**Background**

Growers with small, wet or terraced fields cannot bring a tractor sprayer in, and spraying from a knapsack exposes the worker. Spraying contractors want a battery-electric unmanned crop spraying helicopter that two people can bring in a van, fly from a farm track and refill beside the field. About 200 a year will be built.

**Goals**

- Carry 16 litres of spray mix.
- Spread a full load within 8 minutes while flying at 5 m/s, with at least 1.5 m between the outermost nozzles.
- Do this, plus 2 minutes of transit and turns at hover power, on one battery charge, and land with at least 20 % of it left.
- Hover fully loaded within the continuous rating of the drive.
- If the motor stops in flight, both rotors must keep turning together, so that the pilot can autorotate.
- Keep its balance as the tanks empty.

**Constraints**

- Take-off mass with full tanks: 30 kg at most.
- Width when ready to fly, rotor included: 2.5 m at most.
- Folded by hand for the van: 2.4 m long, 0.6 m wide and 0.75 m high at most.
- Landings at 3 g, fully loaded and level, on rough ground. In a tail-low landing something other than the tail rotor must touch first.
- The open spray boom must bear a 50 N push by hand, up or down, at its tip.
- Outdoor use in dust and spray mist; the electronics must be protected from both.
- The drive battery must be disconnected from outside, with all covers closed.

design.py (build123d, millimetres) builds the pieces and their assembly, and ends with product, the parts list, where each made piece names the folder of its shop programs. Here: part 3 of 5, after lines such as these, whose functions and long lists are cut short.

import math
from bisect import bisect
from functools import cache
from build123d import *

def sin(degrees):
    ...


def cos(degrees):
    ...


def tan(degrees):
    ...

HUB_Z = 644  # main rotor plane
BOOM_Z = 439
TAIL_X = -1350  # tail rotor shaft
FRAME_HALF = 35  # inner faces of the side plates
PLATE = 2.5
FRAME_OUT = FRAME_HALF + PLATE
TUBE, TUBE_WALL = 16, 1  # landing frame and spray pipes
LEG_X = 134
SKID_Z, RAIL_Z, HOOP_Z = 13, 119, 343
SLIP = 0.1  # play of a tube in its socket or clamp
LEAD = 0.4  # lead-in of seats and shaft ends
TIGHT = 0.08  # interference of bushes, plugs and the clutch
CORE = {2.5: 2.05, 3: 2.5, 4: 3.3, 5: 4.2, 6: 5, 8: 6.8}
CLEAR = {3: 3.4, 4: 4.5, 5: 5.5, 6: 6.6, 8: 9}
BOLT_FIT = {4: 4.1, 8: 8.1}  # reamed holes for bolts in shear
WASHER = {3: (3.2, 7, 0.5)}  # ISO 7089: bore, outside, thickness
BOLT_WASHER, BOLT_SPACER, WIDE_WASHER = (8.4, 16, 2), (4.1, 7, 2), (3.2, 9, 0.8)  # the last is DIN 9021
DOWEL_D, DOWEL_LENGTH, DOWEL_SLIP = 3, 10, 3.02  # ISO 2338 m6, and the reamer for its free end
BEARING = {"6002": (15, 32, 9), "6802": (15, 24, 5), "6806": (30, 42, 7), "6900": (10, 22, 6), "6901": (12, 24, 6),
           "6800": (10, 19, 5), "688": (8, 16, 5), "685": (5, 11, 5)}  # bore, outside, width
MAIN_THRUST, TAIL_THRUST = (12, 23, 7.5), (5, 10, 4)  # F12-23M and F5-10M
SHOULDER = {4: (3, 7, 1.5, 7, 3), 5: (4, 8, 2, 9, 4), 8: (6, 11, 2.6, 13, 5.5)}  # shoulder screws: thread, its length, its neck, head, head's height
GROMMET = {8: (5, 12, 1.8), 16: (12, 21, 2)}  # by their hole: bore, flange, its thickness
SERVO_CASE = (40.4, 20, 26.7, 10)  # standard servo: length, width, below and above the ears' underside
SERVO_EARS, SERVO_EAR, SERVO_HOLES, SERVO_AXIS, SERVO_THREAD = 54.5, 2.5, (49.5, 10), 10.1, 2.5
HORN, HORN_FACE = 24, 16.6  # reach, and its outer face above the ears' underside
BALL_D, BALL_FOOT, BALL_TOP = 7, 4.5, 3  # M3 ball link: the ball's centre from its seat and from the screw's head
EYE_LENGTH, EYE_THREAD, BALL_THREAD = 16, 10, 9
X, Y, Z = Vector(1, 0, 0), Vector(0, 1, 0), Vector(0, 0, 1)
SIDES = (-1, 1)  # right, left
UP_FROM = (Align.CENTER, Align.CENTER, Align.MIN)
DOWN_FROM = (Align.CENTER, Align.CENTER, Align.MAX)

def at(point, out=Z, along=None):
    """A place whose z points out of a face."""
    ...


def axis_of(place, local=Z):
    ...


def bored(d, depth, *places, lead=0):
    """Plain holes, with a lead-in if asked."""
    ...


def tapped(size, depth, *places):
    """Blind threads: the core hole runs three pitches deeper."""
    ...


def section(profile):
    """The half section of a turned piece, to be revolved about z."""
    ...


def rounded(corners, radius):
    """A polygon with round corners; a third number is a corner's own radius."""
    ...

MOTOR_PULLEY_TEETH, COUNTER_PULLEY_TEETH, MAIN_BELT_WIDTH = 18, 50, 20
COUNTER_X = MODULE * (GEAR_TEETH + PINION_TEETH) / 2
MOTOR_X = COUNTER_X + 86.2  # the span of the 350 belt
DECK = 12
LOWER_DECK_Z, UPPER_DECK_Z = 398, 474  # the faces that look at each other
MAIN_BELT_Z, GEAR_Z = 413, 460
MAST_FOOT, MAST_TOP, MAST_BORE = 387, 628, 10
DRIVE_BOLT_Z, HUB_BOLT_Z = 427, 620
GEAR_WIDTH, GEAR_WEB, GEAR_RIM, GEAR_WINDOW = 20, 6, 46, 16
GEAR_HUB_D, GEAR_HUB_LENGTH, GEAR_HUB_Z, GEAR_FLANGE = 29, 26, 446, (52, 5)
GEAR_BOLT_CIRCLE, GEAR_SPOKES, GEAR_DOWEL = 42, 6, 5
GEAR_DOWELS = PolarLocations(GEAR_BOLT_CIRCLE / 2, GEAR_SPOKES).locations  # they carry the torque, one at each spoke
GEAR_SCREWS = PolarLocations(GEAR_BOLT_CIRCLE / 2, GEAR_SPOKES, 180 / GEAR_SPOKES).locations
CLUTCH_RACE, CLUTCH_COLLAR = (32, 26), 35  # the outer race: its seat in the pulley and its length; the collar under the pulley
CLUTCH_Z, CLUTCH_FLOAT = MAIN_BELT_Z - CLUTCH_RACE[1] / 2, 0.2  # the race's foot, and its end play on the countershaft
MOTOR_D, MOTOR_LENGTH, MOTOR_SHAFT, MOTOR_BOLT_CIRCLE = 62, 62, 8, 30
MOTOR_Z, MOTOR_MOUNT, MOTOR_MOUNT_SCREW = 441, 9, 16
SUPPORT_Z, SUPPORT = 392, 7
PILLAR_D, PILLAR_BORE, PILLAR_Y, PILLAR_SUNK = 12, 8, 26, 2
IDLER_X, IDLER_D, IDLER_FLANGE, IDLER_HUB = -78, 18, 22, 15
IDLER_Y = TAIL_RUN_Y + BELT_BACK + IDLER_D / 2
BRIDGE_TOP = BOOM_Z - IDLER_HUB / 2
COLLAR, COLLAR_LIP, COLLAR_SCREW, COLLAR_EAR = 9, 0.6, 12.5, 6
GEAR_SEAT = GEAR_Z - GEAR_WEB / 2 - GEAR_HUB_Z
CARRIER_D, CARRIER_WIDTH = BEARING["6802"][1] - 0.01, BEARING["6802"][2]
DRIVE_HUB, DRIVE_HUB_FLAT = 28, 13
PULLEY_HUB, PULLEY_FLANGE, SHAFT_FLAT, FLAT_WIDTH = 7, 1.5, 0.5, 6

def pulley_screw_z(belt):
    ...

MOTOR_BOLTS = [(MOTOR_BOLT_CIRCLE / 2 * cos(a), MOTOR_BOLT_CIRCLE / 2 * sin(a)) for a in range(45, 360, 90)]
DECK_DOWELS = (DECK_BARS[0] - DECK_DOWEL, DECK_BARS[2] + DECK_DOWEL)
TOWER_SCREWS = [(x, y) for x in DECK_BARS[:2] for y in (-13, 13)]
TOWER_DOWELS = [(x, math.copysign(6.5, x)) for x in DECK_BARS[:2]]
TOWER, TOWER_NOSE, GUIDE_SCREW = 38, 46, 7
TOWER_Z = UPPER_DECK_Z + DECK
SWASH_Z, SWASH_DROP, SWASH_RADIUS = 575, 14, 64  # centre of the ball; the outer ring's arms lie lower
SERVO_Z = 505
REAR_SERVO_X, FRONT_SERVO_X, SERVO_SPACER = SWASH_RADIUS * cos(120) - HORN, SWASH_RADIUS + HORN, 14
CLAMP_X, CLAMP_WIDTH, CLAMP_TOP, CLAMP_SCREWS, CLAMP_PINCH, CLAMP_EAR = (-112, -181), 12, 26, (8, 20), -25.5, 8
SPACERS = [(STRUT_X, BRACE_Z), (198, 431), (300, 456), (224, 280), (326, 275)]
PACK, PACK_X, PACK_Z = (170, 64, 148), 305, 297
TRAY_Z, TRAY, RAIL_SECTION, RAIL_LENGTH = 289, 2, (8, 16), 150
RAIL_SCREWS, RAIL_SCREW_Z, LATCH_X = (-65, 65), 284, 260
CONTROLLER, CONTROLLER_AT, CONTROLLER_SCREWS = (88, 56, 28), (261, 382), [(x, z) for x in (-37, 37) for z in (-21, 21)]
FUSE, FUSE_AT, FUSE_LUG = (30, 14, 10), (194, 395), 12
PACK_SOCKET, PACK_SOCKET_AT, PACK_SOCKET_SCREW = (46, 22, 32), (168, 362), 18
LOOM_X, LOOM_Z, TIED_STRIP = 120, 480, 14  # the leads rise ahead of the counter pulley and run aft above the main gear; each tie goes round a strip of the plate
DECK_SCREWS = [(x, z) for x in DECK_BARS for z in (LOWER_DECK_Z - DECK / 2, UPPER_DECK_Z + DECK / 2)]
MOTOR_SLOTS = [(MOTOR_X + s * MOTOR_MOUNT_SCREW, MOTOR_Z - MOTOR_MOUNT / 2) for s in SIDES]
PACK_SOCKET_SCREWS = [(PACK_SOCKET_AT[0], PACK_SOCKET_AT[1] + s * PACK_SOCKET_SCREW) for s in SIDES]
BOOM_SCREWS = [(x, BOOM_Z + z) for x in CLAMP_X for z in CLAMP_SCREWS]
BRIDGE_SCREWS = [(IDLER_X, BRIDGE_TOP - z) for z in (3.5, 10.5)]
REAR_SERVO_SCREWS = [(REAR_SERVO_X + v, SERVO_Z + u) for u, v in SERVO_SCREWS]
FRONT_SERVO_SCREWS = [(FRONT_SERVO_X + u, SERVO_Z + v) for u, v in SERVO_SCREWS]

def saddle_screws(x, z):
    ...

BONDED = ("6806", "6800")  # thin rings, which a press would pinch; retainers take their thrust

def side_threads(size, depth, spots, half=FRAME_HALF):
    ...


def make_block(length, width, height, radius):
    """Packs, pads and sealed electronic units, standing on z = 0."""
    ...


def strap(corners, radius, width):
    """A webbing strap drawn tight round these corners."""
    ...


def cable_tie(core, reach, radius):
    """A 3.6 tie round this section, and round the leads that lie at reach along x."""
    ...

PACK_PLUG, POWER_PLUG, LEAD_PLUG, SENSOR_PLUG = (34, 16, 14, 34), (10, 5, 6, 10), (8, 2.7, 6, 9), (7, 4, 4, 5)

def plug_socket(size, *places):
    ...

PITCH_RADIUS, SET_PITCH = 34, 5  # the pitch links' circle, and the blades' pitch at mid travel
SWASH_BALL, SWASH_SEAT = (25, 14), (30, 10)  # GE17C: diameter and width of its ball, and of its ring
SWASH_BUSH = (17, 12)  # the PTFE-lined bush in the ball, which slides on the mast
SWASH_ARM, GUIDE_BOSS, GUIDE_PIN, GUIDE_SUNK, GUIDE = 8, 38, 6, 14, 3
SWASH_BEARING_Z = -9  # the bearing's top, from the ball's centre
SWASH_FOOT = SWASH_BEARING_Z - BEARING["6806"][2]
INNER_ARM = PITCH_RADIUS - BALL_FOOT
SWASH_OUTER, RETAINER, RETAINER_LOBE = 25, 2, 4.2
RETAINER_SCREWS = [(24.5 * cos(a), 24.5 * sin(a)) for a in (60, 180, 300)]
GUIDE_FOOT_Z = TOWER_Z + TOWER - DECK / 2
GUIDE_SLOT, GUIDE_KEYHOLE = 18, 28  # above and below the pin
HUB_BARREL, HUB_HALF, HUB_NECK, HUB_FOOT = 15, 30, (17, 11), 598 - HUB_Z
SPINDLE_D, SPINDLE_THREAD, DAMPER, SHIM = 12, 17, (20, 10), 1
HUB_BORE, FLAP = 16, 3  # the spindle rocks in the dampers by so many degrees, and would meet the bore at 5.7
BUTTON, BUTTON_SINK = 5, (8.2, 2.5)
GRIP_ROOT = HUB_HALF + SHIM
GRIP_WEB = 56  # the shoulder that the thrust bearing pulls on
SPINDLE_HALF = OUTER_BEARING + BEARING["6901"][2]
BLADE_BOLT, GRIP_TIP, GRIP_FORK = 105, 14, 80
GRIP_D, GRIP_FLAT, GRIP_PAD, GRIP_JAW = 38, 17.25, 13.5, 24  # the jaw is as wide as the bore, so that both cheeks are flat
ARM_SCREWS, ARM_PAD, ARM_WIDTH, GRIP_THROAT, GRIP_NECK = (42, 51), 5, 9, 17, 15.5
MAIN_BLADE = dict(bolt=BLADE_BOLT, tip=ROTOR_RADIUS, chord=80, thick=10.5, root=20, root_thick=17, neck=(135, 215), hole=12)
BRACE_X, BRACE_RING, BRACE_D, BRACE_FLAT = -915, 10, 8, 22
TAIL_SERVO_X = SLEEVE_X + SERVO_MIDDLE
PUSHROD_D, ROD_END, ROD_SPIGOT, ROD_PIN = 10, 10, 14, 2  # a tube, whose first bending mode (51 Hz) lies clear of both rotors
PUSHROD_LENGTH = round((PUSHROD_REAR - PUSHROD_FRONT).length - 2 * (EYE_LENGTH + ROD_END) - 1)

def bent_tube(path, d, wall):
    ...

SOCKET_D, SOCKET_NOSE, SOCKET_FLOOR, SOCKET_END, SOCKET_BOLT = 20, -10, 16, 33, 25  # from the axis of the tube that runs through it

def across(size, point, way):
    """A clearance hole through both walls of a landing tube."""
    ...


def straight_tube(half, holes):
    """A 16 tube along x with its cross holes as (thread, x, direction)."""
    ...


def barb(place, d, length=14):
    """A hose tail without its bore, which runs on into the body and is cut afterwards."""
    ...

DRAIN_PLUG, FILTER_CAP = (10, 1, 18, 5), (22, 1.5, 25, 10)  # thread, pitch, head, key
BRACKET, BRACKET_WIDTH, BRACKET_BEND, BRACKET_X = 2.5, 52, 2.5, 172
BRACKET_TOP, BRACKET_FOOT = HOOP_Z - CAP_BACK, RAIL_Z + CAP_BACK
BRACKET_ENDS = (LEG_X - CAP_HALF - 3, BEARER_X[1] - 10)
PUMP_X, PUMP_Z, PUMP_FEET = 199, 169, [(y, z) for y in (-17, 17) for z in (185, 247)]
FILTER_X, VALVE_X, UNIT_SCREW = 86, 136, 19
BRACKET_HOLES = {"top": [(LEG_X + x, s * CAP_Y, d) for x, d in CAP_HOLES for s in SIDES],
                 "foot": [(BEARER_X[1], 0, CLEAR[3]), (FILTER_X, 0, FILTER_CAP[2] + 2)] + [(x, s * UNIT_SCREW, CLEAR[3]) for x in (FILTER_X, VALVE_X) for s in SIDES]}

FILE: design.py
BRACKET_WINDOWS, BRACKET_CORNER = [(216, 24, 40), (288, 24, 50), (152, 34, 16)], 7  # in the web: height, width, length


def make_pump_bracket():
    """A C of sheet from the front hoop down to the front bearer."""
    with BuildPart() as bracket:
        with BuildSketch(Plane.XZ):
            t, r = BRACKET, BRACKET_BEND
            add(rounded([(BRACKET_ENDS[0], BRACKET_TOP), (BRACKET_X, BRACKET_TOP, r + t), (BRACKET_X, BRACKET_FOOT, r + t), (BRACKET_ENDS[1], BRACKET_FOOT),
                         (BRACKET_ENDS[1], BRACKET_FOOT + t), (BRACKET_X - t, BRACKET_FOOT + t, r), (BRACKET_X - t, BRACKET_TOP - t, r), (BRACKET_ENDS[0], BRACKET_TOP - t)], 0))
        extrude(amount=BRACKET_WIDTH / 2, both=True)
        for flange, z in (("top", BRACKET_TOP), ("foot", BRACKET_FOOT + BRACKET)):
            for x, y, d in BRACKET_HOLES[flange]:
                bored(d, BRACKET, (x, y, z))
        bored(CLEAR[4], BRACKET, *[at((BRACKET_X, y, z), X) for y, z in PUMP_FEET])
        with BuildSketch(Plane.YZ.offset(BRACKET_X)):
            for z, width, length in BRACKET_WINDOWS:
                with Locations((0, z)):
                    RectangleRounded(width, length, BRACKET_CORNER)
        extrude(amount=-BRACKET, mode=Mode.SUBTRACT)
    return bracket.part


PUMP_PORT_Z, PUMP_PORT_Y, PUMP_HEAD, PUMP_SWITCH_X = -17, 10, (48, 46), 6
PUMP_BOLTS = [(i * 18, j * 18) for i in SIDES for j in SIDES]


def make_pump_motor():
    """Upright on the head's top face, which is the origin; four rubber feet with M4 threads look to -x."""
    foot = BRACKET_X - PUMP_X
    with BuildPart() as motor:
        revolve(section([(0, 0), (20, 0), (20, 8), (18.5, 10), (18.5, 92, 2), (6, 92), (6, 95), (0, 95)]), Axis.Z)
        with BuildSketch():
            RectangleRounded(PUMP_HEAD[0], PUMP_HEAD[0], 8)
        extrude(amount=6)
        bored(4, 6, *[(x, y, 6) for x, y in PUMP_BOLTS])
        with Locations((foot + 7, 0, 47)):
            Box(5, 46, 76, align=(Align.MIN, Align.CENTER, Align.CENTER))
        with Locations(*[at((foot, y, z - PUMP_Z), X) for y, z in PUMP_FEET]):
            Cylinder(6, 7, align=UP_FROM)
        bored(4, 9, *[at((foot, y, z - PUMP_Z), -X) for y, z in PUMP_FEET])
    return motor.part


def make_pump_head():
    with BuildPart() as head:
        with BuildSketch():
            RectangleRounded(PUMP_HEAD[0], PUMP_HEAD[0], 8)
        extrude(amount=-PUMP_HEAD[1])
        bored(CLEAR[4], PUMP_HEAD[1], *PUMP_BOLTS)
        bored(8, 9, at((PUMP_SWITCH_X, 0, -PUMP_HEAD[1]), -Z))
        for s in SIDES:
            barb(at((-24, s * PUMP_PORT_Y, PUMP_PORT_Z), -X), 8)
            bored(6, 34, at((-38, s * PUMP_PORT_Y, PUMP_PORT_Z), -X))
        bored(6, 2 * PUMP_PORT_Y + 6, at((-7, PUMP_PORT_Y + 3, PUMP_PORT_Z), Y))
    return head.part


def make_pressure_switch():
    with BuildPart() as switch:
        revolve(section([(0, -28), (14, -28, 4), (14, 0), (4, 0), (4, 8), (0, 8)]), Axis.Z)
    return switch.part


FILTER_INLET, FILTER_OUTLET, VALVE_TOP = 60, 37, 30


def foot_plate():
    """The foot of filter and valve, with two M3 threads."""
    Box(24, 2 * UNIT_SCREW + 8, 6, align=UP_FROM)
    bored(3, 6, *[(0, s * UNIT_SCREW, 6) for s in SIDES])

def make_filter():
    """Both tanks feed it through two tails at -x; the outlet points to +x. Its screen comes out downward, through the bracket."""
    with BuildPart() as unit:
        foot_plate()
        Cylinder(14, 70, align=UP_FROM)
        with Locations((0, 0, 50)):
            Cylinder(16, 22, align=UP_FROM)
        for place in (*[at((-12, s * 7, FILTER_INLET), -X) for s in SIDES], at((11, -7, FILTER_OUTLET), X)):
            barb(place, 8, 16)
        bored(FILTER_CAP[0], 68, at((0, 0, 0), -Z))
        bored(6, 24, at((27, -7, FILTER_OUTLET), X))
        bored(6, 24, *[at((-28, s * 7, FILTER_INLET), -X) for s in SIDES])
    return unit.part


def make_valve():
    """The inlet points to +x and the outlet up; its coil lies behind."""
    inlet = PUMP_Z + PUMP_PORT_Z - BRACKET_FOOT - BRACKET
    with BuildPart() as unit:
        foot_plate()
        with Locations((0, PUMP_PORT_Y, 0)):
            Box(18, 12, VALVE_TOP, align=UP_FROM)
        with Locations((-20, PUMP_PORT_Y, 20)):
            Box(22, 20, 20)
        barb(at((9, PUMP_PORT_Y, inlet), X), 8, 11)
        barb(at((0, PUMP_PORT_Y, VALVE_TOP)), 4.5, 11)
        bored(5, 22, at((20, PUMP_PORT_Y, inlet), X))
        bored(3, 18, (0, PUMP_PORT_Y, VALVE_TOP + 11))
    return unit.part


DISTRIBUTOR_SECTION, PORT_THREAD, PLUG_THREAD = (20, 16), 5.5, 7
DISTRIBUTOR_ENDS = [at(Y * s * FRAME_OUT, Y * s) for s in SIDES]
DISTRIBUTOR_PORTS = ([at((0, y, -DISTRIBUTOR_SECTION[1] / 2), -Z) for y in (-25, -16, 16, 25)]
                     + [at((DISTRIBUTOR_SECTION[0] / 2, y, 0), X) for y in (-7, 7)])


def make_distributor():
    """The inlet and the centre nozzle's outlet in front, four outlets underneath, on a gallery that is plugged at both ends."""
    width, height = DISTRIBUTOR_SECTION
    with BuildPart() as block:
        Box(width, 2 * FRAME_OUT, height)
        bored(CORE[5], 2 * FRAME_OUT, at((0, FRAME_OUT, 0), Y))
        bored(5, PLUG_THREAD, *DISTRIBUTOR_ENDS)
        for port in DISTRIBUTOR_PORTS:
            bored(CORE[5], port.position.dot(axis_of(port)), port)
            bored(5, PORT_THREAD, port)
        side_threads(3, 8, [(s * 6, 0) for s in SIDES], FRAME_OUT)
    return block.part


def make_hose_tail():
    with BuildPart() as tail:
        Cylinder(5 / 2, 4, align=DOWN_FROM)
        with BuildSketch():
            RegularPolygon(3.5, 6, major_radius=False)
        extrude(amount=3)
        barb(at((0, 0, 3)), 4.5, 9)
        Hole(1.4)
    return tail.part


NOZZLE_BAR_THREAD = 9
NOZZLE_BAR_PROFILE = [(0, 0), (5, 0, LEAD), (5, 24), (TUBE / 2, 27), (TUBE / 2, 2 * FRAME_OUT - 27), (5, 2 * FRAME_OUT - 24), (5, 2 * FRAME_OUT, LEAD), (0, 2 * FRAME_OUT)]


def make_nozzle_bar():
    with BuildPart() as piece:
        revolve(section(NOZZLE_BAR_PROFILE), Axis.Z)
        tapped(4, NOZZLE_BAR_THREAD, (0, 0, 2 * FRAME_OUT), at((0, 0, 0), -Z))
    return piece.part


FOLD_Y, WING_SWEEP, WING_LENGTH, WING_NOZZLES = 225, 3, 660, (215, 645)
KINK_Y, KINK_BEND, WING_RISE, CENTRE_WALL = 120, 100, 2, 3  # the centre pipe rises toward both folds
KNUCKLE, KNUCKLE_FLOOR, KNUCKLE_END, KNUCKLE_BOLT, FRICTION = 11, 15, 36, 27, 1
DISC_SPRING, DISCS = (8.2, 16, 0.9, 1), 3  # DIN 2093 A 16: bore, outside, thickness, fitted height; each is 1.25 free, and they press with 970 N
NUT_WASHER = (6.4, 16, 2)


def make_disc_spring():
    bore, outside, thickness, height = DISC_SPRING
    with BuildPart() as disc:
        revolve(section([(outside / 2, 0), (outside / 2, thickness), (bore / 2, height), (bore / 2, height - thickness)]), Axis.Z)
    return disc.part


def make_fold_knuckle():
    """Half a lap joint about z with its socket toward -x. It folds toward +y; the horn at -y stops it when open."""
    shoulder = KNUCKLE + 0.05
    with BuildPart() as knuckle:
        with BuildSketch(Plane.XY.offset(-FRICTION / 2)):
            Circle(KNUCKLE - 0.2)
            Polygon((-shoulder, shoulder), (-shoulder, -KNUCKLE), *[((shoulder - y * sin(WING_SWEEP)) / cos(WING_SWEEP), y) for y in (-KNUCKLE, -4)],
                    (0, 0), (0, KNUCKLE - 0.2), (-4, shoulder), align=None)
        extrude(amount=FRICTION / 2 - SOCKET_D / 2)
        with Locations((-KNUCKLE_FLOOR, -KNUCKLE, 0)):
            Box(KNUCKLE_FLOOR - shoulder, KNUCKLE + shoulder, SOCKET_D, align=(Align.MIN, Align.MIN, Align.CENTER))
        with Locations(at((-KNUCKLE_FLOOR, 0, 0), -X)):
            Cylinder(SOCKET_D / 2 - 0.25, KNUCKLE_END - KNUCKLE_FLOOR, align=UP_FROM)
        bored(TUBE + SLIP, KNUCKLE_END - KNUCKLE_FLOOR, at((-KNUCKLE_END, 0, 0), -X), lead=LEAD)
        Hole(BOLT_FIT[8] / 2)
        across(3, (-KNUCKLE_BOLT, 0, 0), Z)
    return knuckle.part


def on_centre_pipe(side, back):
    """The point of its axis that lies so far back from a fold."""
    reach = FOLD_Y - KINK_Y - back
    return Vector(side * (KINK_Y + reach * cos(WING_RISE)), 0, reach * sin(WING_RISE))


CENTRE_HOLES = [(3, on_centre_pipe(s, KNUCKLE_BOLT), Vector(-s * sin(WING_RISE), 0, cos(WING_RISE))) for s in SIDES]


def make_centre_pipe():
    with BuildLine() as path:
        FilletPolyline(on_centre_pipe(-1, KNUCKLE_FLOOR), (-KINK_Y, 0, 0), (KINK_Y, 0, 0), on_centre_pipe(1, KNUCKLE_FLOOR), radius=KINK_BEND)
    with BuildPart() as pipe:
        add(bent_tube(path.wire(), TUBE, CENTRE_WALL))
        for hole in CENTRE_HOLES:
            across(*hole)
    return pipe.part


WING_HALF = (WING_LENGTH - KNUCKLE_FLOOR) / 2


def make_wing_pipe():
    return straight_tube(WING_HALF, [(3, KNUCKLE_BOLT - KNUCKLE_FLOOR - WING_HALF, Z)])


HOSE_TIES, HOSE_AHEAD = (340, 510), TUBE / 2 + 3.3


def make_hose_tie():
    return cable_tie(Circle(TUBE / 2), HOSE_AHEAD, 3.2)


NOZZLE_INLET_Z, NOZZLE_CAP_Z, NOZZLE_D, NOZZLE_EAR, NOZZLE_PINCH = -22, -62, 18, 5, 13.5


def make_nozzle_body():
    """It clamps a 16 pipe along y; the inlet looks forward and the anti-drip diaphragm aft."""
    with BuildPart() as body:
        with Locations(at((0, 0, 0), Y)):
            Cylinder(12, 18)
        Box(2 * NOZZLE_EAR, 18, NOZZLE_PINCH + 3.5, align=UP_FROM)
        Cylinder(NOZZLE_D / 2, -NOZZLE_CAP_Z, align=DOWN_FROM)
        with Locations(at((-8, 0, -34), -X)):
            Cylinder(8, 6, align=UP_FROM)
            with Locations((0, 0, 6)):
                Cylinder(12, 9, align=UP_FROM)
        barb(at((8, 0, NOZZLE_INLET_Z), X), 4.5, 11)
        bored(TUBE, 20, at((0, 10, 0), Y))
        Box(1.5, 20, 20, align=UP_FROM, mode=Mode.SUBTRACT)
        pinch = at((NOZZLE_EAR, 0, NOZZLE_PINCH), X)
        bored(6, 5, pinch * Pos(0, 0, 5))
        bored(CLEAR[3], NOZZLE_EAR, pinch)
        bored(3, 2 * NOZZLE_EAR, pinch)
        bored(2.8, 20, at((19, 0, NOZZLE_INLET_Z), X))
        bored(5, NOZZLE_INLET_Z - NOZZLE_CAP_Z + 3, at((0, 0, NOZZLE_CAP_Z), -Z))
    return body.part


def make_nozzle_tip():
    """A flat-fan tip in its screw cap."""
    with BuildPart() as tip:
        revolve(section([(2.5, 0), (NOZZLE_D / 2, 0), (NOZZLE_D / 2, 7), (12, 7), (12, -12, 2), (5, -12), (4, -20), (0.5, -20), (0.5, -17), (2.5, -15)]), Axis.Z)
        with Locations(*[(s * 13.5, 0, -3) for s in SIDES]):
            Box(6, 3, 14)
    return tip.part


# ---------------------------------------------------------------- Equipment box, sealed against spray
BOX_Z, BOX_FLOOR, BOX_WALL, BOX_HALF = BOOM_Z + CLAMP_TOP, 2, 1.6, 42
BOX_SIDE = [(-247, 467), (-81, 467), (-81, 492), (-99, 531), (-247, 531)]
BOX_TOP, BOX_SCREW = BOX_SIDE[-1][1], 17
HOOD_SCREWS = [(x, s * (BOX_HALF - 5.5)) for x in (-241.5, -200) for s in SIDES]
AVIONICS_PACK, AVIONICS_PACK_X = (105, 34, 31), -189.5
BOARD, BOARD_AT, BOARD_POST = (76, 58), (-198, 0), 10
BOARD_Z = BOX_Z + BOX_FLOOR + BOARD_POST
BOARD_SCREWS = [(x * (BOARD[0] / 2 - 4), y * (BOARD[1] / 2 - 4)) for x in SIDES for y in SIDES]
FLIGHT_CONTROLLER, FLIGHT_CONTROLLER_AT, FLIGHT_PAD = (50, 38, 16), (-128, -16), 4
RECEIVER, RECEIVER_AT = (36, 22, 12), (-138, 26)
LID, LID_GASKET, LID_RIM, LID_BOSS = 3, 1, 10, 9  # the gasket is 1.5 free
HOOD_TOP, LID_FRONT = BOX_TOP - LID - LID_GASKET, BOX_SIDE[3][0] + 1.5
LID_SCREWS = [(x, y) for x in (HOOD_SCREWS[0][0], -160, -103) for _, y in HOOD_SCREWS[:2]]
CABLE_PORTS = {"left": at((-95, BOX_HALF, LOOM_Z), Y, -X), "right": at((-95, -BOX_HALF, LOOM_Z), -Y, X), "rear": at((BOX_SIDE[0][0], 14, 502), -X, -Y),
               "front": at(((BOX_SIDE[2][0] + BOX_SIDE[3][0]) / 2, -16, (BOX_SIDE[2][1] + BOX_TOP) / 2), (BOX_TOP - BOX_SIDE[2][1], 0, BOX_SIDE[2][0] - BOX_SIDE[3][0]), -Y)}
PORT_HOLE, PORT_GRIP = 16, 1.1  # the hole squeezes its grommet by 12 %, and shuts it round the leads
PORT_LEADS = [(0, -3.5, 4), (-3.5, 1, 2.5), (3.5, 1, 2.5), (0, 4, 3)]  # in a grommet: across, up, diameter; only the left one has the fourth
# The flight controller's sockets, from its middle
SOCKETS = {"front servo": (16, -14), "right level": (16, -9), "right servo": (16, -2), "left servo": (16, 2), "throttle": (16, 9), "left level": (16, 14),
           "pump board": (-18, -12), "tail servo": (-18, -4), "aerial": (-18, 4), "receiver": (-18, 12)}
PLUGS = {name: SENSOR_PLUG if name in ("aerial", "left level", "right level") else LEAD_PLUG for name in SOCKETS}


def make_flight_controller():
    with BuildPart() as unit:
        add(make_block(*FLIGHT_CONTROLLER, 1.5))
        for name, spot in SOCKETS.items():
            plug_socket(PLUGS[name], Pos(*spot, FLIGHT_CONTROLLER[2]))
        plug_socket(POWER_PLUG, Pos(0, 0, FLIGHT_CONTROLLER[2]))
    return unit.part


AVIONICS_SOCKET = at((AVIONICS_PACK[0] / 2, 0, 18), X, Y)


def make_avionics_pack():
    with BuildPart() as pack:
        add(make_block(*AVIONICS_PACK, 3))
        plug_socket(POWER_PLUG, AVIONICS_SOCKET)
    return pack.part


def make_box_floor():
    rear, front = BOX_SIDE[0][0], BOX_SIDE[1][0]
    with BuildPart() as floor:
        with BuildSketch():
            with Locations(((rear + front) / 2, 0)):
                RectangleRounded(front - rear, 2 * BOX_HALF, 3)
            with Locations(*[(x, s * BOX_SCREW) for x in CLAMP_X for s in SIDES], *HOOD_SCREWS, *[(BOARD_AT[0] + x, y) for x, y in BOARD_SCREWS]):
                Circle(CLEAR[3] / 2, mode=Mode.SUBTRACT)
        extrude(amount=BOX_FLOOR)
    return floor.part


def lid_outline(opening=False):
    """With its screw holes, and for the gasket with the hood's opening."""
    rear = BOX_SIDE[0][0]
    with BuildSketch() as outline:
        with Locations(((rear + LID_FRONT) / 2, 0)):
            RectangleRounded(LID_FRONT - rear, 2 * BOX_HALF, 3)
        with Locations(*LID_SCREWS):
            Circle(CLEAR[3] / 2, mode=Mode.SUBTRACT)
        if opening:
            add(hood_opening(), mode=Mode.SUBTRACT)
    return outline.sketch


def hood_opening():
    rear, front, half = BOX_SIDE[0][0] + LID_RIM, LID_SCREWS[-1][0] - LID_BOSS / 2 + 0.5, BOX_HALF - LID_RIM
    return rounded([(rear, -half), (front, -half), (front, half), (rear, half)], 1)


def make_box_hood():
    """It is bedded in sealant on the floor and stays there; the plugs are reached through its open top."""
    foot = BOX_SIDE[0][1]
    with BuildPart() as hood:
        with BuildSketch(Plane.XZ):
            add(rounded(BOX_SIDE, 0))
        extrude(amount=BOX_HALF, both=True)
        fillet(hood.edges().filter_by(lambda edge: foot + 1 < edge.center().Z < HOOD_TOP), 3)
        split(bisect_by=Plane.XY.offset(HOOD_TOP), keep=Keep.BOTTOM)
        offset(amount=-BOX_WALL, openings=hood.faces().sort_by(Axis.Z)[0])
        with Locations(*[(x, y, foot) for x, y in HOOD_SCREWS]):
            Cylinder(4.5, 10, align=UP_FROM)
        with Locations(*[(x, y, HOOD_TOP) for x, y in LID_SCREWS]):
            Box(LID_BOSS, LID_BOSS, LID_BOSS, align=DOWN_FROM)
        extrude(Pos(0, 0, HOOD_TOP) * hood_opening(), amount=-LID_BOSS, dir=Z, mode=Mode.SUBTRACT)
        bored(4, 7, *[at((x, y, foot), -Z) for x, y in HOOD_SCREWS], *[(x, y, HOOD_TOP) for x, y in LID_SCREWS])
        bored(PORT_HOLE, BOX_WALL, *CABLE_PORTS.values())
    return hood.part


def make_box_lid():
    with BuildPart() as lid:
        extrude(lid_outline(), amount=LID)
        fillet(lid.faces().sort_by(Axis.Z)[-1].outer_wire().edges(), 2)
    return lid.part


def make_lid_gasket():
    with BuildPart() as gasket:
        extrude(lid_outline(opening=True), amount=LID_GASKET)
    return gasket.part


def make_insert():
    with BuildPart() as insert:
        Cylinder(2, 4, align=DOWN_FROM)
        Hole(3 / 2)
    return insert.part


def make_grommet(hole, wall, grip=0):
    """The wall's outer face lies on z = 0."""
    bore, flange, lip = GROMMET[hole]
    waist = (hole + grip) / 2
    with BuildPart() as grommet:
        revolve(section([(bore / 2, lip), (flange / 2, lip, 0.8), (flange / 2, 0), (waist, 0), (waist, -wall), (flange / 2, -wall),
                         (flange / 2, -wall - lip, 0.8), (bore / 2, -wall - lip)]), Axis.Z)
    return grommet.part


def make_sealing_grommet(leads):
    """Pierced for its leads, and slit so that it closes round them behind their plugs; the slit is shut."""
    bore, _, lip = GROMMET[PORT_HOLE]
    with BuildPart() as grommet:
        add(make_grommet(PORT_HOLE, BOX_WALL, PORT_GRIP))
        with Locations((0, 0, lip)):
            Cylinder(bore / 2, BOX_WALL + 2 * lip, align=DOWN_FROM)
        for u, v, d in PORT_LEADS[:leads]:
            bored(d, BOX_WALL + 2 * lip, (u, v, lip))
    return grommet.part


def make_box_vent():
    """A membrane under its cap lets air through, and no water; it sits in the rear grommet's large hole."""
    stem = (PORT_LEADS[0][2] + TIGHT) / 2
    with BuildPart() as vent:
        revolve(section([(1, -8), (stem, -8, LEAD), (stem, 0), (3.5, 0), (3.5, 4, 1), (0, 4), (0, 2), (1, 2)]), Axis.Z)
    return vent.part


def make_box_strap():
    """Round the avionics pack, the box and the rear boom clamp."""
    top, half = BOX_TOP + AVIONICS_PACK[2], AVIONICS_PACK[1] / 2
    side = [(CLAMP_EAR + 5, BOOM_Z + CLAMP_PINCH - 5), (BOX_HALF, BOOM_Z - 4), (BOX_HALF, BOX_TOP - 1), (half - 1, top)]
    return strap([*side, *[(-y, z) for y, z in side[::-1]]], 2, 26)


def make_standoff():
    with BuildPart() as post:
        with BuildSketch():
            RegularPolygon(2.75, 6, major_radius=False)
            Circle(3 / 2, mode=Mode.SUBTRACT)
        extrude(amount=BOARD_POST)
    return post.part


def make_pump_board():
    with BuildPart() as board:
        with BuildSketch():
            RectangleRounded(*BOARD, 2)
            with Locations(*BOARD_SCREWS):
                Circle(3.2 / 2, mode=Mode.SUBTRACT)
        extrude(amount=1.6)
    return board.part


# ---------------------------------------------------------------- Canopy
# formed ABS halves, glued along the middle and taped inside
CANOPY_WALL = 1.2
CANOPY_SKIRT = 6  # the forming tool runs on past the seam, which gives the rim its draft
# x, keel, crown, height of the chine, half width, lean of the walls at the chine
CANOPY_ROWS = [(-150, 366, 544, 455, 63, 3), (-60, 343, 553, 448, 75, 3), (30, 303, 554, 432, 81, 3), (113, 260, 545, 410, 85, 3),
               (160, 245, 537, 398, 88, 3), (220, 238, 522, 385, 90, 4), (296, 246, 500, 373, 89, 7), (353, 256, 479, 366, 85, 11),
               (410, 272, 453, 360, 75, 15), (467, 290, 423, 353, 59, 18), (520, 309, 387, 346, 36, 20), (548, 321, 363, 342, 18, 20),
               (574, 333, 345, 339, -2, 20)]
CANOPY_FULL = (0.62, 0.7)  # how full the upper and the lower wall are
# The rear edge seen from the side, from the crown round the cheek to the keel
CANOPY_TOP_EDGE = [(122, 556), (102, 531), (83, 512), (58, 498), (20, 490), (-34, 488), (-112, 490)]
CANOPY_CHEEK_END = [(-112, 490), (-132, 486), (-140, 467), (-136, 448), (-122, 430), (-100, 421)]
CANOPY_LOW_EDGE = [(-100, 421), (-54, 415), (2, 404), (58, 387), (114, 367), (151, 349), (178, 325), (200, 294), (215, 262), (224, 226)]
SCOOP_TIP = (176, -83, 341)
SCOOP_LIPS = [(335, -94, 297), (336, -111, 338)]  # the outer corners of its mouth
SCOOP_ROOTS = [(357, -50, 278), (370, -78, 371)]  # where its walls end in the body
SCOOP_CORE = (330, -80, 320)  # a point within it
SCOOP_SUNK = 40  # the blister's hidden back
SCOOP_MOUTH = [(338, 298), (339, 337), (358, 359), (350, 288)]
SCOOP_MOUTH_RADIUS = 4.2
CANOPY_SCREW, CANOPY_PAD = SPACERS[1], BOOM_SCREWS[1]  # x, z
GROMMET_HOLE = 8
PLUG_NOTCH = (186, 390, 15)  # in the left half, for the pack plug: its front, its top and its corner
SEAM_TAPE = (20, 0.5)


def even_rows(rows, count):
    """Rows at even steps along x, on curves that never overshoot the given ones."""
    steps = [b[0] - a[0] for a, b in zip(rows, rows[1:])]
    rates = [[(v - u) / h for u, v in zip(a, b)] for a, b, h in zip(rows, rows[1:], steps)]
    slopes = [rates[0], *([2 * p * q / (p + q) if p * q > 0 else 0 for p, q in zip(a, b)] for a, b in zip(rates, rates[1:])), rates[-1]]
    out = []
    for i in range(count):
        x = rows[0][0] + sum(steps) * i / (count - 1)
        k = min(bisect([row[0] for row in rows], x), len(steps)) - 1
        t, h = (x - rows[k][0]) / steps[k], steps[k]
        out.append([(1 + 2 * t) * (1 - t) ** 2 * a + t * (1 - t) ** 2 * h * p + t * t * (3 - 2 * t) * b + t * t * (t - 1) * h * q
                    for a, b, p, q in zip(rows[k], rows[k + 1], slopes[k], slopes[k + 1])])
    return out


@cache
def canopy_body(inset):
    """The right half of the pod with its scoop as a solid, set in from the outer skin by inset."""
    rows = even_rows(CANOPY_ROWS, 25)
    seam = CANOPY_SKIRT + inset
    with BuildPart() as body:
        for k, (x, keel, crown, chine, half, lean) in enumerate(rows):
            before, after = rows[max(k - 1, 0)], rows[min(k + 1, len(rows) - 1)]
            wall = [inset * math.hypot(1, (b - a) / (after[0] - before[0])) for a, b in zip(before, after)]
            side = wall[4] / cos(lean) - half
            with BuildSketch(Plane.YZ.offset(x)):
                with BuildLine():
                    for end, full in zip((crown - wall[2], keel + wall[1]), CANOPY_FULL):
                        rise = (end - chine) * full
                        Bezier((side, chine), (side + abs(rise) * tan(lean), chine + rise), (seam + (side - seam) * full * cos(2 * lean), end), (seam, end))
                    Line((seam, crown - wall[2]), (seam, keel + wall[1]))
                make_face()
        loft()
        add(scoop_body(inset))
    return body.part


def scoop_body(inset):
    """The air scoop: a faceted blister that grows from a point and ends in a raked face."""
    tip, lips, roots = SCOOP_TIP, SCOOP_LIPS, SCOOP_ROOTS
    facets = [(tip, roots[0], lips[0]), (tip, *lips), (tip, lips[1], roots[1]), (*lips, roots[1])]
    with BuildPart() as scoop:
        with Locations(lips[0]):
            Box(400, 200, 200)
        for a, b, c in facets:
            facet = Plane(origin=a, z_dir=(Vector(b) - Vector(a)).cross(Vector(c) - Vector(a)))
            if facet.z_dir.dot(Vector(a) - Vector(SCOOP_CORE)) < 0:
                facet = facet.reverse()
            split(bisect_by=facet.offset(-inset), keep=Keep.BOTTOM)
        split(bisect_by=Plane(origin=(0, -SCOOP_SUNK, 0), z_dir=(0, -1, 0)))
    return scoop.part


def plug_notch():
    front, top, corner = PLUG_NOTCH
    keel = CANOPY_LOW_EDGE[-1][1]
    return rounded([(0, keel), (front, keel), (front, top, corner), (0, top)], 0)


def canopy_edge():
    """The rear edge of the canopy as three curves in x and z."""
    with BuildLine() as edge:
        Spline(*CANOPY_TOP_EDGE, tangents=((-0.6, -0.8), (-1, 0.03)))
        Spline(*CANOPY_CHEEK_END)
        Spline(*CANOPY_LOW_EDGE, tangents=((1, -0.17), (0.2, -1)))
    return edge.wire()


def scoop_mouth():
    with BuildSketch() as mouth:
        Polygon(*SCOOP_MOUTH[::-1], align=None)
        fillet(mouth.vertices(), SCOOP_MOUTH_RADIUS)
    return mouth.sketch


def canopy_side():
    """What is kept of the formed shell, seen from the side."""
    nose = CANOPY_ROWS[-1][0] - 2
    with BuildSketch(Plane.XZ) as side:
        with BuildLine():
            add(canopy_edge())
            Polyline(CANOPY_LOW_EDGE[-1], (nose, CANOPY_LOW_EDGE[-1][1]), (nose, CANOPY_TOP_EDGE[0][1]), CANOPY_TOP_EDGE[0])
        make_face()
        with Locations(CANOPY_SCREW):
            Circle(GROMMET_HOLE / 2, mode=Mode.SUBTRACT)
    return side.sketch


CANOPY_REACH = 10 - SCOOP_LIPS[1][1]


@cache
def make_canopy_right():
    with BuildPart() as canopy:
        add(canopy_body(0))
        add(canopy_body(CANOPY_WALL), mode=Mode.SUBTRACT)
        extrude(canopy_side(), amount=CANOPY_REACH, mode=Mode.INTERSECT)
        with BuildSketch(Plane.XZ.offset(SCOOP_SUNK / 2)):
            add(scoop_mouth())
        extrude(amount=CANOPY_REACH, mode=Mode.SUBTRACT)
    return canopy.part


def make_canopy_left():
    with BuildPart() as canopy:
        add(mirror(make_canopy_right(), Plane.XZ, mode=Mode.PRIVATE))
        extrude(Plane.XZ * plug_notch(), amount=CANOPY_REACH, dir=Y, mode=Mode.SUBTRACT)
    return canopy.part


def make_seam_tape():
    """Laid in epoxy over the inside of the seam, from the crown round the nose to the keel."""
    with BuildPart() as tape:
        add(canopy_body(CANOPY_WALL))
        add(canopy_body(CANOPY_WALL + SEAM_TAPE[1]), mode=Mode.SUBTRACT)
        extrude(canopy_side(), amount=SEAM_TAPE[0] / 2, mode=Mode.INTERSECT)
        mirror(about=Plane.XZ)
    return tape.part


# ---------------------------------------------------------------- Layout: every copy's place and body, the joins, and the order of assembly
PLACES, BODY_OF, JOINS, JOINTS, LOOPS = {}, {}, [], [], []


def put(piece, place, body="frame"):
    """Places a copy and gives its name."""
    PLACES.setdefault(piece, []).append(place)
    name = f"{piece}-{len(PLACES[piece])}"
    BODY_OF[name] = body
    return name


def place_of(name):
    piece, _, number = name.rpartition("-")
    return PLACES[piece][int(number) - 1]


def listed(vector):
    return [round(v, 4) for v in vector]


def fit(*names, way=None, travel=None):
    """Steps of the order: these copies come from way, or each along its own z."""
    steps = []
    for name in names:
        coming = listed(axis_of(place_of(name)) if way is None else way)
        if steps and steps[-1]["from"] == coming and steps[-1]["put"][0].rpartition("-")[0] == name.rpartition("-")[0]:
            steps[-1]["put"].append(name)
        else:
            length = name.rpartition("-")[0].rpartition("x")[2]
            steps.append({"put": [name], "from": coming, "travel": travel or (float(length) + 5 if length.isdigit() else 20)})
    return steps


def together(*names, way, travel=20):
    """The parts of one bought unit."""
    return [{"put": list(names), "from": listed(way), "travel": travel}]


def group(name, steps, way, travel):
    return [{"group": name, "steps": steps}, {"put": ["@" + name], "from": listed(way), "travel": travel}]


def by_way(names, *moves):
    """Several straight moves, from the place outward."""
    return [{"put": names, "path": [listed(move) for move in moves]}]


def wound(*names):
    return [{"put": [name], "in_place": "wound"} for name in names]


def join(how, *names):
    JOINS.extend([names[0], other, how] for other in names[1:])


def joint(name, kind, on, point, axis, span=None, **words):
    """A joint that moves the body of the same name."""
    JOINTS.append({"name": name, "type": kind, "on": on, "moves": name, "at": listed(point), "axis": listed(axis), **({"range": span} if span else {}), **words})


INNER_RINGS = {"6900": "press", "6806": "glue", "6002": "press", "688": "press"}  # the last two are push fits on their shafts


def bearing(number, place, housing, shaft_body, shaft):
    """Presses or bonds a ball bearing into its housing, from its own z, and gives that step; shaft is what slides into its inner ring."""
    outer, inner = put(f"Bearing {number} outer ring", place, BODY_OF[housing]), put(f"Bearing {number} inner ring", place, shaft_body)
    join("glue" if number in BONDED else "press", housing, outer)
    if number in INNER_RINGS:
        join(INNER_RINGS[number], shaft, inner)
    return together(outer, inner, way=axis_of(place), travel=BEARING[number][2] + 5)


def through_bolt(size, length, head, grip, body="frame", kind="Cap"):
    """A screw and its lock nut, and their steps."""
    return fit(put(f"{kind} screw M{size}x{length}", head, body), put(f"Lock nut M{size}", head * at((0, 0, -grip), -Z), body))


def on_side(side, spot, y=FRAME_OUT):
    return at((spot[0], side * y, spot[1]), Y * side)


def plate_at(y, thickness, side):
    """The place of a flat piece that is drawn in x and z, with its inner face at y."""
    return Plane.XZ.offset(-side * y - (thickness if side > 0 else 0)).location


def shoulder_bolt(d, length, head, grip, washer, thickness, body="frame"):
    """A shoulder screw with its washer and lock nut, and their steps."""
    under = head * at((0, 0, -grip), -Z)
    screw = fit(put(f"Shoulder screw {d}x{length}", head * Pos(0, 0, -length), body), travel=length + SHOULDER[d][1] + 3)
    return screw + fit(put(washer, under, body), put(f"Lock nut M{SHOULDER[d][0]}", under * Pos(0, 0, thickness), body), travel=15)


def pushrod(middle, way, body):
    """The tube with its two ends, built aside and threaded through its guide from the rear."""
    place = at(middle - way * PUSHROD_LENGTH / 2, way, way.cross(Z).cross(way))
    rod = put("Tail pushrod", place, body)
    steps = fit(rod)
    for seat_place in (place * at((0, 0, 0), -Z, X), place * Pos(0, 0, PUSHROD_LENGTH)):
        end, pin = put("Pushrod end", seat_place, body), put("Spring pin", seat_place * at((-PUSHROD_D / 2, 0, -ROD_SPIGOT / 2), X), body)
        join("glue", rod, end)
        join("press", end, pin)
        steps += fit(end, pin) + fit(put("Stud M3x16", seat_place * Pos(0, 0, ROD_END + 8), body), travel=10)
    return group("pushrod", steps, way, TAIL_SERVO_X - BRACE_X)


def ball_link(name, seats, bodies, rod=None):
    """A stud, or else the pushrod, between two ball links, each screwed to a seat; gives the steps of the rod and of its ends, and the screws."""
    centres = [(seat_place * Pos(0, 0, BALL_FOOT)).position for seat_place in seats]
    way = (centres[1] - centres[0]).normalized()
    joint(name, "ball", bodies[0], centres[0], way, {"tilt": [-60, 60], "lean": [-60, 60], "turn": [-10, 10]})
    LOOPS.append({"type": "ball", "between": [name, bodies[1]], "at": listed(centres[1]), "axis": listed(way)})
    middle, ends, screws = (centres[0] + centres[1]) / 2, [], []
    steps = fit(put(rod, at(middle + way * int(rod.rpartition("x")[2]) / 2, way), name)) if rod else pushrod(middle, way, name)
    for seat_place, body, inward in zip(seats, bodies, (way, -way)):
        ends += link_end(seat_place, inward, body, name)
        screws.append(put("Cap screw M3x12", seat_place * Pos(0, 0, BALL_FOOT + BALL_TOP), body))
    return steps, ends, screws


def link_end(seat_place, inward, seat_body, link_body):
    centre, bore = (seat_place * Pos(0, 0, BALL_FOOT)).position, axis_of(seat_place)
    eye = put("Link eye", at(centre, bore - inward * bore.dot(inward), inward), link_body)
    return together(eye, put("Link ball", at(centre, bore), seat_body), way=-inward, travel=EYE_THREAD + 2)


def fitted_link(name, seats, bodies, rod, *onward):
    steps, ends, screws = ball_link(name, seats, bodies, rod)
    return [{"group": name, "steps": steps + ends}, *by_way(["@" + name], (axis_of(seats[0]) + axis_of(seats[1])).normalized() * 15, *onward), *fit(*screws)]


def servo(name, place, horn_way, span):
    """Places a servo and gives its step and the seat of its horn's ball."""
    out = axis_of(place)
    horn_place = at(place.position, out, horn_way)
    joint(name, "hinge", "frame", place.position + out * SERVO_CASE[3], out, span)
    SERVOS[name] = [put("Servo case", place), put("Servo horn", horn_place, name)]
    return together(*SERVOS[name], way=out, travel=30), horn_place * Pos(HORN, 0, HORN_FACE)


SERVOS = {}
BELT_END = TAIL_X - 30  # what goes onto the boom is first threaded over the belt, from here


def drive_train():
    """Mast, gears, pulleys and belts between the two decks."""
    joint("rotor", "hinge", "frame", (0, 0, UPPER_DECK_Z), -Z, after={f"{name} servo": 0 for name in ("front", "left", "right", "tail")})
    joint("countershaft", "hinge", "frame", (COUNTER_X, 0, GEAR_Z), -Z)
    lower, upper = put("Bearing deck", Pos(0, 0, LOWER_DECK_Z)), put("Bearing deck", at((0, 0, UPPER_DECK_Z), -Z, X))
    mast, shaft = put("Mast", Pos(0, 0, MAST_FOOT), "rotor"), put("Countershaft", Pos(COUNTER_X, 0, GEAR_Z), "countershaft")

    def deck(name):
        steps = fit(name)
        for number, x, carried in (("6002", 0, mast), ("6900", COUNTER_X, shaft)):
            steps += bearing(number, place_of(name) * Pos(x, 0, -BEARING[number][2]), name, BODY_OF[carried], carried)
        return steps + dowels(name, *[place_of(name) * at((x, s * (FRAME_OUT - DOWEL_LENGTH), -DECK / 2), Y * s) for s in SIDES for x in DECK_DOWELS])

    def collar(place):
        name = put("Mast collar", place, "rotor")
        join("clamp", name, mast)
        return fit(name, way=Z, travel=240) + fit(put("Cap screw M3x12", place * at((COLLAR_SCREW, COLLAR_EAR, (COLLAR + COLLAR_LIP) / 2), Y), "rotor"))

    steps = deck(lower) + fit(mast) + collar(Pos(0, 0, LOWER_DECK_Z) * Rot(0, 0, 180))
    steps += group("gear hub", gear_hub(), Z, 215)
    steps += through_bolt(4, 35, at((0, DRIVE_HUB_FLAT, DRIVE_BOLT_Z), Y), 2 * DRIVE_HUB_FLAT, "rotor")
    counter = fit(shaft) + group("freewheel", freewheel(shaft), -Z, 40)
    counter += fit(put("Spacer ring 10", Pos(COUNTER_X, 0, LOWER_DECK_Z), "countershaft"), way=-Z)
    steps += [{"group": "countershaft", "steps": counter}, {"put": ["@countershaft"], "path": [[0, 0, 7], [70, 0, 0]]}]
    steps += wound(put("Main belt", Pos(COUNTER_X, 0, MAIN_BELT_Z)), put("Tail belt", Pos(0, 0, BOOM_Z)))  # both are endless, and go over the open shafts
    steps += main_gear() + fit(put("Spacer ring 15", Pos(0, 0, GEAR_HUB_Z + GEAR_HUB_LENGTH), "rotor"), travel=160)
    tower_dowels = [Pos(x, y, TOWER_Z - DOWEL_LENGTH / 2) for x, y in TOWER_DOWELS]
    steps += group("upper deck", deck(upper) + dowels(upper, *tower_dowels), Z, 160)
    top = TOWER_Z + TOWER - DECK
    steps += collar(at((0, 0, top), -Z, X))
    tower = put("Mast tower", Pos(0, 0, TOWER_Z))
    steps += group("tower", fit(tower) + bearing("6002", at((0, 0, top + BEARING["6002"][2]), -Z), tower, "rotor", mast), Z, 150)
    return steps + fit(*[put("Cap screw M4x50", Pos(x, y, TOWER_Z + TOWER)) for x, y in TOWER_SCREWS])


def dowels(host, *places, d=DOWEL_D):
    names = [put(f"Dowel {d}x{DOWEL_LENGTH}", place, BODY_OF[host]) for place in places]
    join("press", host, *names)
    return fit(*names)


def freewheel(shaft):
    """The sprags wedge on the countershaft while the motor drives; when it doesn't, the shaft runs on in the pulley's two bearings."""
    place, body = Pos(COUNTER_X, 0, CLUTCH_Z), "freewheel"
    race, clutch = put("Clutch race", place, body), put("Sprag clutch", place * Pos(0, 0, CARRIER_WIDTH), body)
    key, pulley = put("Key", place, body), put("Counter pulley", Pos(COUNTER_X, 0, MAIN_BELT_Z), body)
    joint(body, "hinge", "countershaft", (COUNTER_X, 0, MAIN_BELT_Z), -Z, holds_by=[clutch, shaft])
    join("press", race, clutch, key)
    join("glue", race, pulley)
    steps = fit(race, clutch, travel=25)
    for seat_place in (at((0, 0, CARRIER_WIDTH), -Z), Pos(0, 0, CLUTCH_RACE[1] - CARRIER_WIDTH)):
        steps += bearing("6802", place * seat_place, race, "countershaft", shaft)
    return steps + fit(key, way=X) + fit(pulley, travel=30)


def gear_hub():
    """The tail drive pulley is bonded to the shank, with their cross holes in line."""
    place = Pos(0, 0, GEAR_HUB_Z)
    hub, pulley = put("Gear hub", place, "rotor"), put("Tail drive pulley", Pos(0, 0, BOOM_Z), "rotor")
    join("glue", hub, pulley)
    steps = fit(hub) + dowels(hub, *[place * Pos(0, 0, GEAR_SEAT - GEAR_FLANGE[1]) * spot for spot in GEAR_DOWELS], d=GEAR_DOWEL)
    return steps + fit(pulley, way=-Z, travel=30)


def main_gear():
    seats = [Pos(0, 0, GEAR_Z + GEAR_WEB / 2) * spot for spot in GEAR_SCREWS]
    steps = fit(put("Main gear", Pos(0, 0, GEAR_Z), "rotor"), travel=190) + fit(*[put("Washer M3", spot, "rotor") for spot in seats], travel=25)
    return steps + fit(*[put("Cap screw M3x12", spot * Pos(0, 0, WASHER[3][2]), "rotor") for spot in seats])


def motor_unit():
    """The motor comes down into the slack belt and is drawn forward; its outboard bearing then goes on from below."""
    joint("motor", "hinge", "frame", (MOTOR_X, 0, MOTOR_Z), -Z)
    place = Pos(MOTOR_X, 0, MOTOR_Z)
    steps = fit(put("Motor mount", place)) + together(put("Motor stator", place), put("Motor rotor", place, "motor"), way=Z, travel=60)
    steps += fit(*[put("Cap screw M4x16", place * at((x, y, -MOTOR_MOUNT), -Z)) for x, y in MOTOR_BOLTS])
    pulley = put("Motor pulley", Pos(MOTOR_X, 0, MAIN_BELT_Z), "motor")
    join("glue", pulley, "Motor rotor-1")
    steps += fit(pulley, way=-Z, travel=45)
    steps += fit(put("Set screw M4x5", at((MOTOR_X + MOTOR_SHAFT / 2 - SHAFT_FLAT + 5, 0, MAIN_BELT_Z + pulley_screw_z(MAIN_BELT_WIDTH)), X), "motor"))
    support = put("Shaft support", Pos(MOTOR_X, 0, SUPPORT_Z))
    below = fit(support) + bearing("688", Pos(MOTOR_X, 0, SUPPORT_Z - BEARING["688"][2]), support, "motor", "Motor rotor-1")
    below += fit(*[put("Motor pillar", Pos(MOTOR_X, s * PILLAR_Y, SUPPORT_Z - PILLAR_SUNK)) for s in SIDES])
    below = group("shaft support", below, -Z, 50) + fit(*[put("Cap screw M4x55", at((MOTOR_X, s * PILLAR_Y, SUPPORT_Z - SUPPORT), -Z)) for s in SIDES])
    return [{"group": "motor", "steps": steps}, *by_way(["@motor"], X * -12, Z * 150)], below

def idlers():
    """Each comes down beside the belt, and is pressed against its back."""
    steps = []
    for side, name in zip(SIDES, ("right idler", "left idler")):
        place = Pos(IDLER_X, side * IDLER_Y, BOOM_Z)
        joint(name, "hinge", "frame", place.position, -Z)
        steps += by_way([put("Idler hub", place), put("Idler wheel", place, name)], Y * side * 2.1, Z * 100) + fit(put("Cap screw M4x25", place * Pos(0, 0, IDLER_HUB / 2)))
    return steps


def chassis():
    """The right plate goes onto the decks' dowels; all that lies between the plates is screwed to it in turn, and the left plate closes them in."""
    plates = {side: put("Side plate", plate_at(FRAME_HALF, PLATE, side)) for side in SIDES}

    def screws(size, spots, side=-1):
        return fit(*[put(f"Button screw M{size}x{10 if size == 4 else 8}", on_side(side, spot)) for spot in spots if spot not in (CANOPY_SCREW, CANOPY_PAD)],
                   *[put(post, on_side(side, spot)) for post, spot in (("Front canopy post", CANOPY_SCREW), ("Rear canopy post", CANOPY_PAD)) if spot in spots])

    def rail(side):
        place = at((PACK_X, side * FRAME_HALF, TRAY_Z + TRAY / 2), -Y * side, X * side)
        return fit(put("Tray rail", place), way=Y * -side) + fit(*[put("Button screw M3x10", on_side(side, (PACK_X + x, RAIL_SCREW_Z))) for x in RAIL_SCREWS])

    steps = drive_train()
    servo_step, front_seat = servo("front servo", at((FRONT_SERVO_X, SERVO_SPACER - FRAME_HALF, SERVO_Z), Y, X), -X, [-35, 35])
    right = fit(plates[-1]) + fit(*[put("Servo spacer", at((x, -FRAME_HALF, z), Y)) for x, z in FRONT_SERVO_SCREWS]) + servo_step
    right += fit(*[put("Button screw M2.5x20", at((x, SERVO_SPACER + SERVO_EAR - FRAME_HALF, z), Y)) for x, z in FRONT_SERVO_SCREWS])
    motor, support = motor_unit()
    steps += group("right plate", right + rail(-1), -Y, 70) + screws(4, DECK_SCREWS) + motor + screws(4, MOTOR_SLOTS) + support
    steps += fit(put("Idler bridge", Pos(IDLER_X, 0, BRIDGE_TOP)), way=Y, travel=80) + screws(3, BRIDGE_SCREWS) + idlers()
    for x in CLAMP_X:
        steps += fit(put("Boom clamp", Pos(x, 0, BOOM_Z)), way=-X, travel=x - BELT_END) + screws(4, [spot for spot in BOOM_SCREWS if spot[0] == x])
    steps += fit(put("Front saddle", Pos(LEG_X, 0, HOOP_Z)), way=Y) + screws(3, saddle_screws(LEG_X, HOOP_Z))
    for x, z in SPACERS[1:]:
        steps += fit(put("Frame spacer", at((x, -FRAME_HALF, z), Y))) + screws(4, [(x, z)])
    left = fit(plates[1]) + fit(put("Speed controller", at((CONTROLLER_AT[0], FRAME_OUT, CONTROLLER_AT[1]), Y, X)))
    left += fit(put("Pack socket", at((PACK_SOCKET_AT[0], FRAME_OUT, PACK_SOCKET_AT[1]), Y, Z)))
    from_inside = [(CONTROLLER_AT[0] + x, CONTROLLER_AT[1] + z) for x, z in CONTROLLER_SCREWS] + PACK_SOCKET_SCREWS
    left += fit(*[put("Button screw M3x8", at((x, FRAME_HALF, z), -Y)) for x, z in from_inside])
    fuse = at((FUSE_AT[0], FRAME_OUT, FUSE_AT[1]), Y, -X)
    left += fit(put("Fuse holder", fuse)) + through_bolt(3, 10, fuse * Pos(0, FUSE_LUG, 2), 2 + PLATE, kind="Button")
    steps += group("left plate", left + rail(1), Y, 40)
    steps += screws(4, DECK_SCREWS + MOTOR_SLOTS + BOOM_SCREWS + SPACERS[1:], 1) + screws(3, BRIDGE_SCREWS + saddle_screws(LEG_X, HOOP_Z), 1)
    seats = [front_seat]
    for side, name in ((1, "left servo"), (-1, "right servo")):
        servo_step, ball_seat = servo(name, at((REAR_SERVO_X, side * FRAME_OUT, SERVO_Z), Y * side, Z), X, [-35, 35])
        steps += servo_step + fit(*[put("Button screw M2.5x5", on_side(side, spot, FRAME_OUT + SERVO_EAR)) for spot in REAR_SERVO_SCREWS])
        seats.append(ball_seat)
    return steps + swashplate() + rotor_head() + servo_links(seats)


def swashplate():
    centre = Pos(0, 0, SWASH_Z)
    joint("collective", "slide", "rotor", centre.position, Z, [-10, 10])
    joint("cyclic", "ball", "collective", centre.position, Z, {"tilt": [-9, 9], "lean": [-9, 9], "turn": [-3, 3]})
    joint("swashplate", "hinge", "cyclic", centre.position, Z)
    inner, outer = put("Swash inner ring", centre, "cyclic"), put("Swash outer ring", centre, "swashplate")
    ring, ball = put("Swash ball ring", centre, "cyclic"), put("Swash ball", centre, "collective")
    bush = put("Swash bush", centre * Pos(0, 0, -SWASH_BUSH[1] / 2), "collective")
    pin = put("Guide pin", at((GUIDE_BOSS, 0, SWASH_Z - SWASH_DROP), X), "swashplate")
    join("glue", inner, ring)
    join("press", ball, bush)
    join("press", outer, pin)
    top = centre * Pos(0, 0, SWASH_BEARING_Z)
    steps = fit(outer, pin) + bearing("6806", centre * Pos(0, 0, SWASH_FOOT), outer, "cyclic", inner) + fit(put("Swash retainer", top, "swashplate"))
    steps += fit(*[put("Button screw M3x8", top * Pos(x, y, RETAINER), "swashplate") for x, y in RETAINER_SCREWS])
    rings = [put("Shaft snap ring", centre * at((0, 0, SWASH_FOOT), -Z), "cyclic"), put("Bore snap ring", centre * Pos(0, 0, SWASH_SEAT[1] / 2), "cyclic")]
    join("snap", inner, *rings)
    return group("swashplate", steps + fit(inner, rings[0]) + together(ring, ball, way=Z) + fit(bush, rings[1]), Z, 90)


def servo_links(horn_seats):
    """The guide that keeps the swashplate's outer ring from turning, and the three links that carry it."""
    level = SWASH_Z - SWASH_DROP
    shoe = at((TOWER_NOSE + GUIDE / 2, 0, level), X)
    joint("guide shoe", "slide", "frame", shoe.position, Z, [-15, 15])
    LOOPS.append({"type": "slot", "between": ["swashplate", "guide shoe"], "at": listed(shoe.position), "axis": [0, 1, 0], "along": [1, 0, 0]})
    steps = fit(put("Swash guide", at((TOWER_NOSE, 0, GUIDE_FOOT_Z), X, Y))) + by_way([put("Guide shoe", shoe, "guide shoe")], Z * -GUIDE_KEYHOLE, X * 10)
    steps = group("guide", steps, X, 16) + fit(*[put("Button screw M3x8", at((TOWER_NOSE + GUIDE, s * GUIDE_SCREW, GUIDE_FOOT_Z), X)) for s in SIDES])
    for name, angle, horn_seat in zip(("front", "left", "right"), (0, 120, 240), horn_seats):
        way = Vector(cos(angle), sin(angle), 0)
        steps += fitted_link(f"{name} link", (horn_seat, at(way * (SWASH_RADIUS - BALL_FOOT) + Z * level, way)), (f"{name} servo", "swashplate"), "Stud M3x40", Z * 28, way * 60)
    return steps


def grip_bearings(place, grip, shaft, number, thrust, root, web, shims, kind):
    """A grip's two radial bearings and the thrust bearing between them, and their steps."""
    body, shaft_body = BODY_OF[grip], BODY_OF[shaft]
    shim = put(shims[0], place * Pos(0, 0, web + thrust[2]), shaft_body)
    races = [put(f"{kind} thrust {race} race", place * Pos(0, 0, web), on) for race, on in (("housing", body), ("shaft", shaft_body))]
    steps = fit(grip) + bearing(number, place * at((0, 0, root + BEARING[number][2]), -Z), grip, shaft_body, shaft)
    steps += together(*races, way=axis_of(place), travel=70) + fit(shim, travel=70)
    outer = bearing(number, place * Pos(0, 0, web + thrust[2] + shims[1]), grip, shaft_body, shaft)
    return steps + [{**outer[0], "travel": 70}]


def rotor_head():
    hub_place = Pos(0, 0, HUB_Z)
    joint("flap", "hinge", "rotor", hub_place.position, Y, [-FLAP, FLAP], holds_by="load")
    hub, spindle = put("Rotor hub", hub_place, "rotor"), put("Spindle", at((-SPINDLE_HALF, 0, HUB_Z), X), "flap")
    dampers = [put("Damper", at((s * (HUB_HALF - DAMPER[1]), 0, HUB_Z), X * s), "rotor") for s in SIDES]
    join("press", hub, *dampers)
    steps, links = fit(hub, *dampers) + fit(spindle, travel=110), []
    for k, turn in enumerate((Rot(0, 0, 0), Rot(0, 0, 180)), 1):
        name, base = f"grip {k}", hub_place * turn
        joint(name, "hinge", "flap", (base * Pos(GRIP_ROOT, 0, 0)).position, axis_of(base, -X), [-16, 16])
        place = base * Rot(-SET_PITCH, 0, 0) * at((0, 0, 0), X, Z)
        grip = grip_bearings(place, put("Main grip", place, name), spindle, "6901", MAIN_THRUST, GRIP_ROOT, GRIP_WEB, ("Shim 12", SHIM), "Main")
        grip += fit(put("Pitch arm", place, name), way=axis_of(place, Y))
        grip += fit(*[put("Cap screw M3x10", place * at((0, GRIP_PAD + ARM_PAD, z), Y), name) for z in ARM_SCREWS])
        steps += fit(put("Shim 12", place * Pos(0, 0, HUB_HALF), "flap"), travel=45) + group(name, grip, axis_of(place), 75)
        steps += fit(put("Spindle washer", place * Pos(0, 0, SPINDLE_HALF), "flap"), put("Cap screw M8x16", place * Pos(0, 0, SPINDLE_HALF + 1.6), "flap"), travel=70)
        links += fitted_link(f"pitch link {k}", (Pos(0, 0, SWASH_Z) * turn * at((0, -INNER_ARM, 0), -Y), place * at((0, PITCH_RADIUS, BALL_FOOT), -Z)),
                             ("cyclic", name), "Stud M3x55")
        links += follower(k, turn)
        main_blade(f"blade {k}", base * Rot(-SET_PITCH, 0, 0), name)
    steps += fit(put("Head button", Pos(0, 0, HUB_Z + HUB_BARREL), "rotor"), put("Button screw M4x10", Pos(0, 0, HUB_Z + HUB_BARREL + BUTTON - BUTTON_SINK[1]), "rotor"))
    return group("head", steps, Z, 35) + through_bolt(4, 30, at((0, HUB_NECK[1], HUB_BOLT_Z), Y), 2 * HUB_NECK[1], "rotor") + links


BLADE_STEPS = []


def main_blade(name, place, grip):
    """It lags, and folds for transport, about its bolt; in flight its own pull sets it."""
    joint(name, "hinge", grip, (place * Pos(BLADE_BOLT, 0, 0)).position, axis_of(place), [-90, 90], holds_by="load")
    BLADE_STEPS.extend(group(name, bushed_blade("Main blade", "Root bush", MAIN_BLADE, place, name), axis_of(place, X), 40))
    BLADE_STEPS.extend(shoulder_bolt(8, 35, place * Pos(BLADE_BOLT, 0, GRIP_FLAT), 2 * GRIP_FLAT, "Bolt washer", BOLT_WASHER[2], grip))


def bushed_blade(piece, bush, sizes, place, body):
    wing = put(piece, place, body)
    bushes = [put(bush, place * at((sizes["bolt"], 0, s * sizes["root_thick"] / 2), Z * s), body) for s in SIDES]
    join("glue", wing, *bushes)
    return fit(wing, *bushes)


def pivot_bush(place, housing):
    bush = put("Pivot bush", place, BODY_OF[housing])
    join("press", housing, bush)
    return fit(bush)
